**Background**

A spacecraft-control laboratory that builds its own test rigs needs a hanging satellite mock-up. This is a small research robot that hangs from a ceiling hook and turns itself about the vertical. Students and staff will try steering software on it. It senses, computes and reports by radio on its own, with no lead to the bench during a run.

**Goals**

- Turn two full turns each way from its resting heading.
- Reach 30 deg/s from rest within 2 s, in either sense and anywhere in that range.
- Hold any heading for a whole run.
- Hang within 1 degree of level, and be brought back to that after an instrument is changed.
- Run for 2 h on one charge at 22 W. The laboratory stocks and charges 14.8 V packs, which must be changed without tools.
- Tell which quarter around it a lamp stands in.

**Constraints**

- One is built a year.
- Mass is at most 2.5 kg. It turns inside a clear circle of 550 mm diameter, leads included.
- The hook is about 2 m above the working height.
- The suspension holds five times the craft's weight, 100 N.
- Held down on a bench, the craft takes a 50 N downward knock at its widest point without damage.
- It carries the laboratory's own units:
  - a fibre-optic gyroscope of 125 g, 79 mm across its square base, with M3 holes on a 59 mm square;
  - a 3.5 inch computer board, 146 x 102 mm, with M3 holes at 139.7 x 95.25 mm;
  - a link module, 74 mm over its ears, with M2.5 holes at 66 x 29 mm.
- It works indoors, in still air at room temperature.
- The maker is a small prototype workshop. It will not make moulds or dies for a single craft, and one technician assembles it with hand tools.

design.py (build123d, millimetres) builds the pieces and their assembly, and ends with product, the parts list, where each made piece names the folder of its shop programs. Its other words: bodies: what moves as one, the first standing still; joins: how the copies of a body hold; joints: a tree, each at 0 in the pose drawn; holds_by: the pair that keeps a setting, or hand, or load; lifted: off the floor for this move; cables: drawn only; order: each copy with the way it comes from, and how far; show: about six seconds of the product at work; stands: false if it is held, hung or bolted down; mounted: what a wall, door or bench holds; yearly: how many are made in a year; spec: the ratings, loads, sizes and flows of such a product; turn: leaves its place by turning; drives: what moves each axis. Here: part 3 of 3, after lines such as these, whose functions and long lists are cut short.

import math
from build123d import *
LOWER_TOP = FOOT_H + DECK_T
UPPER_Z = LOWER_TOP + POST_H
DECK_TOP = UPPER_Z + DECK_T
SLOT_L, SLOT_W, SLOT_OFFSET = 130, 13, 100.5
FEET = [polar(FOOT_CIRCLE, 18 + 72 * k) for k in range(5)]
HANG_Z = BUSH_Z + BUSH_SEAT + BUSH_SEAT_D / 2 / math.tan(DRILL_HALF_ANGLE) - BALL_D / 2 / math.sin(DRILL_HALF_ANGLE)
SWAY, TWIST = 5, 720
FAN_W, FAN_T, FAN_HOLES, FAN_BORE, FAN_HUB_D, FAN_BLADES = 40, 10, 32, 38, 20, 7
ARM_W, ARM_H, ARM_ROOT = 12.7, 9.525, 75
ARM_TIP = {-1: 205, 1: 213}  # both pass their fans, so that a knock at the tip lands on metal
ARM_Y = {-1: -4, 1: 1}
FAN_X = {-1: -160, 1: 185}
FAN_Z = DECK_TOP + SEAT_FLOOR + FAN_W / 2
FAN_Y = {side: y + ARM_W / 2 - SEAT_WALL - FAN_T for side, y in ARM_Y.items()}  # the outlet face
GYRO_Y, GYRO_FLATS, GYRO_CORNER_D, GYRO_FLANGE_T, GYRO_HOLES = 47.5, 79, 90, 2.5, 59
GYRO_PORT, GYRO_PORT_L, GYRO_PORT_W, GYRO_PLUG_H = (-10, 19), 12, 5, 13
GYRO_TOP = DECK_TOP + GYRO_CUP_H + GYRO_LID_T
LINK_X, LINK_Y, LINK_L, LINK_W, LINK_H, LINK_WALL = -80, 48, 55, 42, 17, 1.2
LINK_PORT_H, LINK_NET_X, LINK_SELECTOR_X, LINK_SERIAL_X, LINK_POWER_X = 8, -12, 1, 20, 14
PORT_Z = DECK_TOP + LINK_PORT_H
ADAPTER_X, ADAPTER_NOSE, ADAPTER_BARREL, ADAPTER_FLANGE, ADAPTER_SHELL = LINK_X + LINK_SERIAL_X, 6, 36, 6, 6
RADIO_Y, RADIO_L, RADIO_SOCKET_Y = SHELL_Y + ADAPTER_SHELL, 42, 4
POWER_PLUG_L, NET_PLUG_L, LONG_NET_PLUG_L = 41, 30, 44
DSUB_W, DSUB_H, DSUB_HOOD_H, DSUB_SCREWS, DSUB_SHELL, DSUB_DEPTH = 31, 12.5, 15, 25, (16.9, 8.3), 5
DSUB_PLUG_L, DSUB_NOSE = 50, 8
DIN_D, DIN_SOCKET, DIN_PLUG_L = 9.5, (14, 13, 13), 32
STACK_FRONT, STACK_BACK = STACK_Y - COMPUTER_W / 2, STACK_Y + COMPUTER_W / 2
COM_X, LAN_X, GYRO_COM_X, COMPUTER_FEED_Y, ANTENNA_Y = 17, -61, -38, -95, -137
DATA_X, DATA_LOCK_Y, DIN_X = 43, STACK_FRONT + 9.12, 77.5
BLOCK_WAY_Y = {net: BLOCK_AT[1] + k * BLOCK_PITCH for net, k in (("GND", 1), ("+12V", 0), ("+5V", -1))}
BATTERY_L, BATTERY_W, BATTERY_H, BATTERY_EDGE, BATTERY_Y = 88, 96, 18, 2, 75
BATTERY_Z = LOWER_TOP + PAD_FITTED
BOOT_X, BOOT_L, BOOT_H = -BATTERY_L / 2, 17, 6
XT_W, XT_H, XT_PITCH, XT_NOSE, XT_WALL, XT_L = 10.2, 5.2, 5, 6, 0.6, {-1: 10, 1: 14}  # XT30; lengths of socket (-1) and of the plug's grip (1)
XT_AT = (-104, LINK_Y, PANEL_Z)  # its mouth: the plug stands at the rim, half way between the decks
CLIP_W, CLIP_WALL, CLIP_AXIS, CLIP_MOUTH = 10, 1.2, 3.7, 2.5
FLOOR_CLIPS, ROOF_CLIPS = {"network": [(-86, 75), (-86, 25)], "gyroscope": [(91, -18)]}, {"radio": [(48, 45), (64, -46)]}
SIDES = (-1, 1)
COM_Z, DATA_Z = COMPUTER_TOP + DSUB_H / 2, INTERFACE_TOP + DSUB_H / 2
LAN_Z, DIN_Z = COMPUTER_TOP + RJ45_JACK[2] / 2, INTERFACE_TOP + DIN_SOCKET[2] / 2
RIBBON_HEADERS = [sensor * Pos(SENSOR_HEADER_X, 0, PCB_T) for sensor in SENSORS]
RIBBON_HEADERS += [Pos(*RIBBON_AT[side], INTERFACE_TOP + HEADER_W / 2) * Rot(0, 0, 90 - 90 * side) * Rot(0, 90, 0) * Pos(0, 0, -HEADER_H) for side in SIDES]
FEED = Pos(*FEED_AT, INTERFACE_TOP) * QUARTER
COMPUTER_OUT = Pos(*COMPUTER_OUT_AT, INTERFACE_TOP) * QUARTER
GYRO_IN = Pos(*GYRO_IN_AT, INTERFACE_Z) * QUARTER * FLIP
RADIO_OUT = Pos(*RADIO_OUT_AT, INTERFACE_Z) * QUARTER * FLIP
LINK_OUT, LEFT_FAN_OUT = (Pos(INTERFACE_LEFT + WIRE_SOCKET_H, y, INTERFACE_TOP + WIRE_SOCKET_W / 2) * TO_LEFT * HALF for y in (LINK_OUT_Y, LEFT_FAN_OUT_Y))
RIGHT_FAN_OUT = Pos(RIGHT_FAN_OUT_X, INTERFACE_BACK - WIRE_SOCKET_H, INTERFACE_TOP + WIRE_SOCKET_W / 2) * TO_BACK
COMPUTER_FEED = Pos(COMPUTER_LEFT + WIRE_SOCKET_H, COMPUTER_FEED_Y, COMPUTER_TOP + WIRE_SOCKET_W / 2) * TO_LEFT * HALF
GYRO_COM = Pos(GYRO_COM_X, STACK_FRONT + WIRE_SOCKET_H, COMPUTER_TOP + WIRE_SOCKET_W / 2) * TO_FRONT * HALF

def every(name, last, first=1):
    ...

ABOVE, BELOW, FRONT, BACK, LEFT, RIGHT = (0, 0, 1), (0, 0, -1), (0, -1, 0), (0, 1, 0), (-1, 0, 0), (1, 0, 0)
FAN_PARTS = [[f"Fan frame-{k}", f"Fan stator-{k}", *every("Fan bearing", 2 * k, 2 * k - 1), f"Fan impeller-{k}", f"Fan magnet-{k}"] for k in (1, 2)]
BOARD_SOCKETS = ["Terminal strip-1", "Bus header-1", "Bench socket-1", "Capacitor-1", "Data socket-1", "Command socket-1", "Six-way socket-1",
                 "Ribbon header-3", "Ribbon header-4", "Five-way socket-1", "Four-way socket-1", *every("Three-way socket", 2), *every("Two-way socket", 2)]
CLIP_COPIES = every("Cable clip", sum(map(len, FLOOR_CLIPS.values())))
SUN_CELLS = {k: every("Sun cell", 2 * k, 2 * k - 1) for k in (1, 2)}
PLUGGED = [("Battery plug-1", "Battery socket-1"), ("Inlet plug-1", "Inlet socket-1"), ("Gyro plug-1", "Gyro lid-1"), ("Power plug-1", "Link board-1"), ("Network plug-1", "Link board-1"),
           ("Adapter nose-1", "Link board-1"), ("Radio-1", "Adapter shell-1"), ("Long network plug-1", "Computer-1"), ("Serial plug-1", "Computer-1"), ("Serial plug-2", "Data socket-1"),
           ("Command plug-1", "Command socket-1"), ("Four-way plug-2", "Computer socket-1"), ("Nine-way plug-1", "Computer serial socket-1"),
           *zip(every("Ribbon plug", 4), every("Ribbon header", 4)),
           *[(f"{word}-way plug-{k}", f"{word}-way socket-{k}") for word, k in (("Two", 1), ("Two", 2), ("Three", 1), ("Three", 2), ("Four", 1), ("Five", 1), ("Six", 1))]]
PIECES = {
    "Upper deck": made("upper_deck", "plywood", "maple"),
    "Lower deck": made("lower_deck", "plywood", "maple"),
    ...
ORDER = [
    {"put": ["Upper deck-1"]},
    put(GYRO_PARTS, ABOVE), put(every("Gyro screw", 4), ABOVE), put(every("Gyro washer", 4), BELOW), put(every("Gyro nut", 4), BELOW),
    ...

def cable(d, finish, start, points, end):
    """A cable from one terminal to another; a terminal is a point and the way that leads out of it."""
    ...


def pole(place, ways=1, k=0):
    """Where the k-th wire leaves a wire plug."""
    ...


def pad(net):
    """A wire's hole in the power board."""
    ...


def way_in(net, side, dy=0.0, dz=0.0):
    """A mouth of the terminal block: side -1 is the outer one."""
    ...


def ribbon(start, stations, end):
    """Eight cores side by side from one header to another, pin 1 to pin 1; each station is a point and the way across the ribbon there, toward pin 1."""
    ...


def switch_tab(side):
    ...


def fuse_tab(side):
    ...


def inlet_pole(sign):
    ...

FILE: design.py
def battery_lead(sign):
    return (BOOT_X, SLOT_OFFSET + sign * XT_PITCH / 4, BATTERY_Z + BATTERY_H + BOOT_H / 2), LEFT


def battery_pole(sign, half):
    """The plus (1) or minus (-1) solder cup of the battery's plug (1) or socket (-1)."""
    return (XT_AT[0] - half * XT_L[half], XT_AT[1] - sign * XT_PITCH / 2, XT_AT[2]), (-half, 0, 0)


def clipped(name):
    """A cable's way through its clips."""
    z = UPPER_Z - CLIP_AXIS if name in ROOF_CLIPS else LOWER_TOP + CLIP_AXIS
    return [(x, y + end * CLIP_W / 2, z) for x, y in {**FLOOR_CLIPS, **ROOF_CLIPS}[name] for end in (1, -1)]


BLACK_WIRE, DARK_WIRE, GREY_WIRE, PALE_WIRE, RIBBON_GREY = "black rubber", "#4a4a4c plastic", "#8e8f90 plastic", "#d6d5d0 plastic", "#a6a7a8 plastic"
FEED_NETS = ["GND", "GND", "+12V", "+12V", "+5V", "+5V"]

# Rails:   battery 14.8 V, 2 A at most, through its protection board, its plug, a 4 A fuse beside the plug, the main switch and the inlet plug to both converters; the switch stops both fans.
#          5 V, 2.3 A, from the logic converter, trimmed to 5.15 V, through a 4 A fuse, then by resettable fuses: computer 1.6 A (2.6 A), gyroscope 0.3 A, link module 0.3 A, radio 0.1 A, terminal strip (1.1 A each).
#          12 V, 0.5 A (1 A at start), from the fan converter: a regulator for the controller and the sun sensors; the two fans, and the terminal strip (a 1.1 A resettable fuse each).
#          Both rails go through the terminal block and the six-wire loop to the interface board, which hands them out; the bench socket only measures them, through resistors.
# Fans:    one transistor each on the interface board, pulsed by its controller, whose watchdog turns them off; each fan by its pair to a three-way plug.
# Sensors: gyroscope by the thick black cable to the interface board, and from there by the grey cable to the computer's second port;
#          each sun sensor by its ribbon to two analogue inputs of the controller.
# Link:    computer to controller by the black serial cable; computer to link module by the network cable; the radio's supply by its pale lead.
# Sheathed cables are drawn as one strand, and the bench lead, which comes off for a run, is left out
CABLES = [
    # Battery to its plug; from the socket, plus through fuse and switch, and both poles through the grommet to the inlet plug
    *[cable(1.8, BLACK_WIRE, battery_lead(k), [(-62, 99 + 1.2 * k, 31.5), (-84 - 0.5 * k, 92 + k, 31), (-104 - 0.8 * k, 79.5 + k, 25), (-120.5 - 1.2 * k, 68 + 0.8 * k, 21.5), (-126.1 - 1.4 * k, 55 - 1.6 * k, 20.7)],
            battery_pole(k, 1)) for k in SIDES],
    cable(1.8, BLACK_WIRE, battery_pole(1, -1), [(-87.5, 41, 20.5), (-87, 29, 20.5), (-92.5, 19, 20.5)], fuse_tab(1)),
    cable(1.8, BLACK_WIRE, fuse_tab(-1), [(-95.5, 7, 20.5), (-93.5, 1.5, 20.5), (-96, -4, 20.5), (-103, -6, 20.5)], switch_tab(1)),
    cable(1.8, BLACK_WIRE, switch_tab(-1), [(-108.5, -14, 23.5), (-105, -15.6, 32), (-104.8, -16, 42), (-101, -16.5, 50), (-89, -17, 56), (-73.5, -15, 68),
                                            (-65, -14, 82), (-56, -21, 90), (-50.5, -32, 87)], inlet_pole(1)),
    cable(1.8, BLACK_WIRE, battery_pole(-1, -1), [(-86.5, 47, 20.5), (-83, 35, 20.5), (-84, 10, 20.5), (-91, -9, 21), (-100, -14.5, 25), (-103, -15.4, 33), (-102.8, -15.2, 41.5),
                                                  (-99, -16.5, 48), (-87.5, -19.5, 55), (-74, -17.5, 68.5), (-66, -16.5, 82.5), (-58, -22.5, 89.7), (-53.2, -32.5, 87)], inlet_pole(-1)),
    # Links on the power board: from the inlet to the converters' rails, and from their outputs to the terminal block
    cable(1.8, BLACK_WIRE, pad("IN+"), [(-46.5, -66, 89), (-43, -77, 90), (-36.5, -89, 89)], pad("BAT+")),
    cable(1.8, BLACK_WIRE, pad("IN-"), [(-51.5, -66, 89), (-45, -80, 90), (-37, -97, 89)], pad("BAT-")),
    cable(2, BLACK_WIRE, pad("GND"), [(-42, -107, 91), (-50, -98.5, 91), (-53, -88, 88)], way_in("GND", 1)),
    cable(1.6, GREY_WIRE, pad("+12V"), [(-29.5, -89.5, 89), (-30.5, -104, 88), (-39, -112.5, 86), (-49, -107, 85.5), (-54, -97, 86.5)], way_in("+12V", 1)),
    cable(1.6, PALE_WIRE, pad("+5V"), [(-41, -117, 89.5), (-49, -115, 89.5), (-54.5, -108.5, 87.5)], way_in("+5V", 1)),
    # The six-wire loop
    *[cable(1.3, PALE_WIRE, pole(FEED, 6, k), [(-67 - 0.6 * k, -29 + 2.4 * k, 87 - 0.6 * k), (-69 + 0.8 * k, -7 + k, 97 - 1.6 * k), (-77, 1 + 1.5 * k, 101 - 1.2 * k), (-87 - 0.6 * k, -13 + 2.6 * k, 101 - k),
                                               (-96 - 1.6 * k, -39 + 0.4 * k, 98 - 0.5 * k), (-103 - k, -61, 95 - 0.6 * k), (-95 - 1.8 * k, -76 - 2.6 * k, 91 - 0.4 * k),
                                               (-86 - 0.5 * k, BLOCK_WAY_Y[net] + 1.5 + 0.5 * k, 87.5 + 0.7 * (-1) ** k)], way_in(net, -1, dz=0.7 * (-1) ** k))
      for k, net in enumerate(FEED_NETS)],
    # Computer's supply
    *[cable(1.1, DARK_WIRE, pole(COMPUTER_OUT, 4, k), points + [(-104 + 1.5 * k, -84, 60), (-94, COMPUTER_FEED_Y + 5 - 2.5 * k, 51.5)], pole(COMPUTER_FEED, 4, k))
      for k, points in enumerate(([(-79.5, -41.5, 81), (-97, -54, 75), (-107, -67, 66)], [(-82, -36, 82), (-95, -40, 84), (-104, -54, 78), (-106.5, -70, 65)],
                                  [(-81, -31, 82.5), (-90, -42, 81), (-98, -64, 68.5)], [(-80, -26.5, 82.5), (-86, -27, 85), (-89, -42, 84), (-93.5, -63, 69)]))],
    # Link module's supply and network cable, radio's supply
    cable(2, BLACK_WIRE, ((LINK_X + LINK_POWER_X, LINK_Y - LINK_W / 2 - POWER_PLUG_L, PORT_Z), FRONT), [(-72, -28, 50), (-89, -39, 55.5), (-97, -49, 64), (-92, -55.5, 68)], pole(LINK_OUT)),
    cable(3, DARK_WIRE, ((LINK_X + LINK_NET_X, LINK_Y + LINK_W / 2 + NET_PLUG_L, PORT_Z), BACK),
          [(-88, 113, 46), (-82, 123, 35), (-81, 121, 21), (-84.5, 108, 13), (-86, 93, 11.7), *clipped("network"), (-81, -12, 11), (-72, -47, 11), (-62, -85, 12), (-52, -135, 16), (-45.5, -178, 22),
           (-53, -196, 24), (-62, -208, 29.5), (-66.5, -211, 41.5), (-64.5, -203, 52)], ((LAN_X, STACK_FRONT - LONG_NET_PLUG_L, LAN_Z), FRONT)),
    cable(3, PALE_WIRE, ((ADAPTER_X + DSUB_W / 2, RADIO_Y + RADIO_SOCKET_Y, PORT_Z), RIGHT),
          [(-29, 119, 48), (-7, 106, 46), (14, 102, 44.5), (33, 102, 42.5), (47, 101.5, 37), (57, 95, 32.8), (59, 82, 32.3), (51, 64, 32.3), *clipped("radio"), (67, -73, 31.5), (74, -91, 31), (79.5, -96, 41)], pole(RADIO_OUT)),
    # Gyroscope
    cable(5, BLACK_WIRE, ((GYRO_PORT[0], GYRO_Y + GYRO_PORT[1], GYRO_TOP + GYRO_PLUG_H), ABOVE),
          [(-4.5, 65, 86), (7, 63, 93), (40, 61, 90.5), (68, 56, 80), (89, 48.5, 61), (99, 41, 42), (96, 34.5, 24), (89.5, 20, 13.5), (89.8, 1, 11.7), *clipped("gyroscope"), (91.3, -50, 11.7), (87, -72, 17), (80.5, -82, 35)], pole(GYRO_IN)),
    # Serial cables
    cable(5.5, DARK_WIRE, ((COM_X, STACK_FRONT - DSUB_PLUG_L, COM_Z), FRONT), [(22, -209.5, 54.5), (36, -216.5, 57), (53.5, -211.5, 62), (69.5, -195.5, 70)], ((DIN_X, STACK_FRONT - DIN_PLUG_L, DIN_Z), FRONT)),
    cable(4, GREY_WIRE, ((DATA_X, STACK_FRONT - DSUB_NOSE - DSUB_PLUG_L, DATA_Z), FRONT),
          [(49, -218, 71), (66, -222, 67), (79, -208, 60), (73, -190, 52), (52, -184, 46), (28, -191, 44), (11, -203, 45), (-7, -208, 48), (-24, -191, 52), (-35, -168, 51)], pole(GYRO_COM)),
    # Fans
    *[cable(1.3, DARK_WIRE, ((FAN_X[-1] - FAN_W / 2 + 0.5, FAN_Y[-1], FAN_Z + k), FRONT),
            [(-184 + 0.6 * k, -22, 60 + k), (-190 + 0.8 * k, -35, 58 - k), (-186 + 0.8 * k, -47, 58 + k), (-171, -58 + 0.6 * k, 60 - k), (-142, -70 + 0.6 * k, 64 + k), (-122, -81 + 0.6 * k, 67 - k), (-100, -89 - k, 68)],
            pole(LEFT_FAN_OUT, 3, 1 + k)) for k in SIDES],
    *[cable(1.1, DARK_WIRE, ((FAN_X[1] + FAN_W / 2 - 0.5, FAN_Y[1] + FAN_T, FAN_Z + 0.7 * k), BACK),
            [(198, 11, 61 + 0.7 * k), (183, 10.5, 60 + 0.7 * k), (167, 9, 60 + 0.7 * k), (155, 11, 59.5 + 0.7 * k), (142, 12, 57 + 0.7 * k), (118, 9, 52.5 + 0.7 * k), (94, 6, 53 + 0.7 * k),
             (80 + k, 2, 60 + 0.7 * k), (71 + 2 * k, -6, 67)], pole(RIGHT_FAN_OUT, 3, 1 + k)) for k in SIDES],
    # Sun sensors; each ribbon leaves the back of its plug
    *ribbon(RIBBON_HEADERS[0],
            [((-129, -6.5, 74), (0.45, -0.8, 0.4)), ((-142, -18, 80), (0.15, -0.1, 1)), ((-149, -38, 80), (-0.2, 0, 1)), ((-142, -57, 78), (-0.2, -0.2, 1)), ((-127, -70, 77), (-0.1, -0.3, 1)),
             ((-112, -76, 74), (0, -1, 0.7)), ((-96, -74, 70.5), FRONT)], RIBBON_HEADERS[2]),
    *ribbon(RIBBON_HEADERS[1],
            [((142, -3, 74), (-0.5, 0.8, 0.4)), ((137, -16, 77), (-0.8, 0.5, 0.2)), ((126, -29, 74), (-0.6, 0.8, -0.1)), ((109, -41, 73), (-0.6, 0.8, 0)), ((99.5, -55.5, 70.5), (-0.6, 0.8, 0))],
            RIBBON_HEADERS[3]),
]

ROTORS = {"left rotor": FAN_PARTS[0][-2:], "right rotor": FAN_PARTS[1][-2:]}
COPIES = [copy for step in ORDER for inner in step.get("steps", [step]) for copy in inner["put"] if not copy.startswith("@")]
BODY = [copy for copy in COPIES if copy != "String-1" and not any(copy in rotor for rotor in ROTORS.values())]

product = {
    "name": "Hanging satellite mock-up with fan thrusters",
    "yearly": 1,
    "pieces": PIECES,
    "bodies": {"string": ["String-1"], "body": BODY, **ROTORS},
    "joins": [
        *[[copy, "Computer tray-1", "press"] for copy in every("Tray standoff", 4)],  # self-clinching: the sheet flows into a groove under their heads
        *[[copy, "Lower deck-1", "glue"] for copy in [*every("Foot", len(FEET)), *CLIP_COPIES, "Battery pad-1", *every("Battery chock", 2)]],
        *[[copy, "Upper deck-1", "glue"] for copy in every("Radio clip", 2)],
        *[[copy, held, "tie"] for copy in every("Battery strap", 2) for held in ("Battery-1", "Lower deck-1")],
        ["Battery socket-1", "Socket holder-1", "glue"], ["Battery boot-1", "Battery-1", "glue"],
        ["Computer heat sink-1", "Computer-1", "glue"], ["Computer antenna-1", "Computer-1", "solder"],
        *[[copy, "Switch bracket-1", "snap"] for copy in ("Main switch-1", "Fuse holder-1")],
        *[[copy, "Interface board-1", "solder"] for copy in BOARD_SOCKETS],  # their pins through the board are left out
        *[[copy, f"Sensor board-{k}", "solder"] for k in (1, 2) for copy in (f"Ribbon header-{k}", *SUN_CELLS[k])],
        *[[copy, "Power board-1", "solder"] for copy in ("Logic converter-1", "Fan converter-1", "Inlet socket-1")],
        *[[a, b, "press"] for a, b in PLUGGED],  # plugs hold by their sprung contacts, latches or thumb screws, and come out by hand
    ],
    "joints": [
        # Turn is the yaw, which the fans' thrust drives; tilt and lean are the free roll and pitch.
        # The ball stays put in its seat: it is the string that twists and bends, and its twist that limits the turn
        {"name": "yaw", "type": "ball", "on": "string", "moves": "body", "at": [0, 0, HANG_Z], "axis": [0, 0, 1],
         "range": {"tilt": [-SWAY, SWAY], "lean": [-SWAY, SWAY], "turn": [-TWIST, TWIST]}, "holds_by": "load", "lifted": True},
        *[{"name": f"{word} fan", "type": "hinge", "on": "body", "moves": f"{word} rotor", "at": [FAN_X[side], FAN_Y[side] + FAN_T / 2, FAN_Z], "axis": [0, 1, 0]}
          for word, side in (("left", -1), ("right", 1))],
    ],
    "drives": [{"joint": f"{word} fan", "by": [f"Fan stator-{k}", f"Fan magnet-{k}"], "rated": 0.001, "peak": 0.002, "speed": 78000} for word, k in (("left", 1), ("right", 2))],
    "cables": CABLES,
    "order": ORDER,
    "show": [
        {"move": {"right fan": 4320, "yaw.turn": 83, "yaw.tilt": 1.5, "yaw.lean": -1}, "seconds": 2.5},
        {"move": {"left fan": 4680, "yaw.turn": 180, "yaw.tilt": -1, "yaw.lean": 1}, "seconds": 2.9},
        {"move": {"right fan": 5400, "yaw.tilt": 0, "yaw.lean": 0}, "seconds": 0.8},
    ],
    "stands": False,
    "mounted": ["String-1"],
    "spec": {"grams": 2000,
             "volts": 14.8, "watts": 22, "run_hours": 2,
             "loads": [{"on": "Upper deck-1", "newtons": 100, "way": list(BELOW), "at": [0, 0, DECK_TOP]},  # five times its weight
                       *[{"on": f"{word} arm-1", "newtons": 50, "way": list(BELOW), "at": [side * ARM_TIP[side], ARM_Y[side], DECK_TOP + ARM_H]}
                         for word, side in (("Left", -1), ("Right", 1))]]},  # a knock; a push of half that tips it over
}
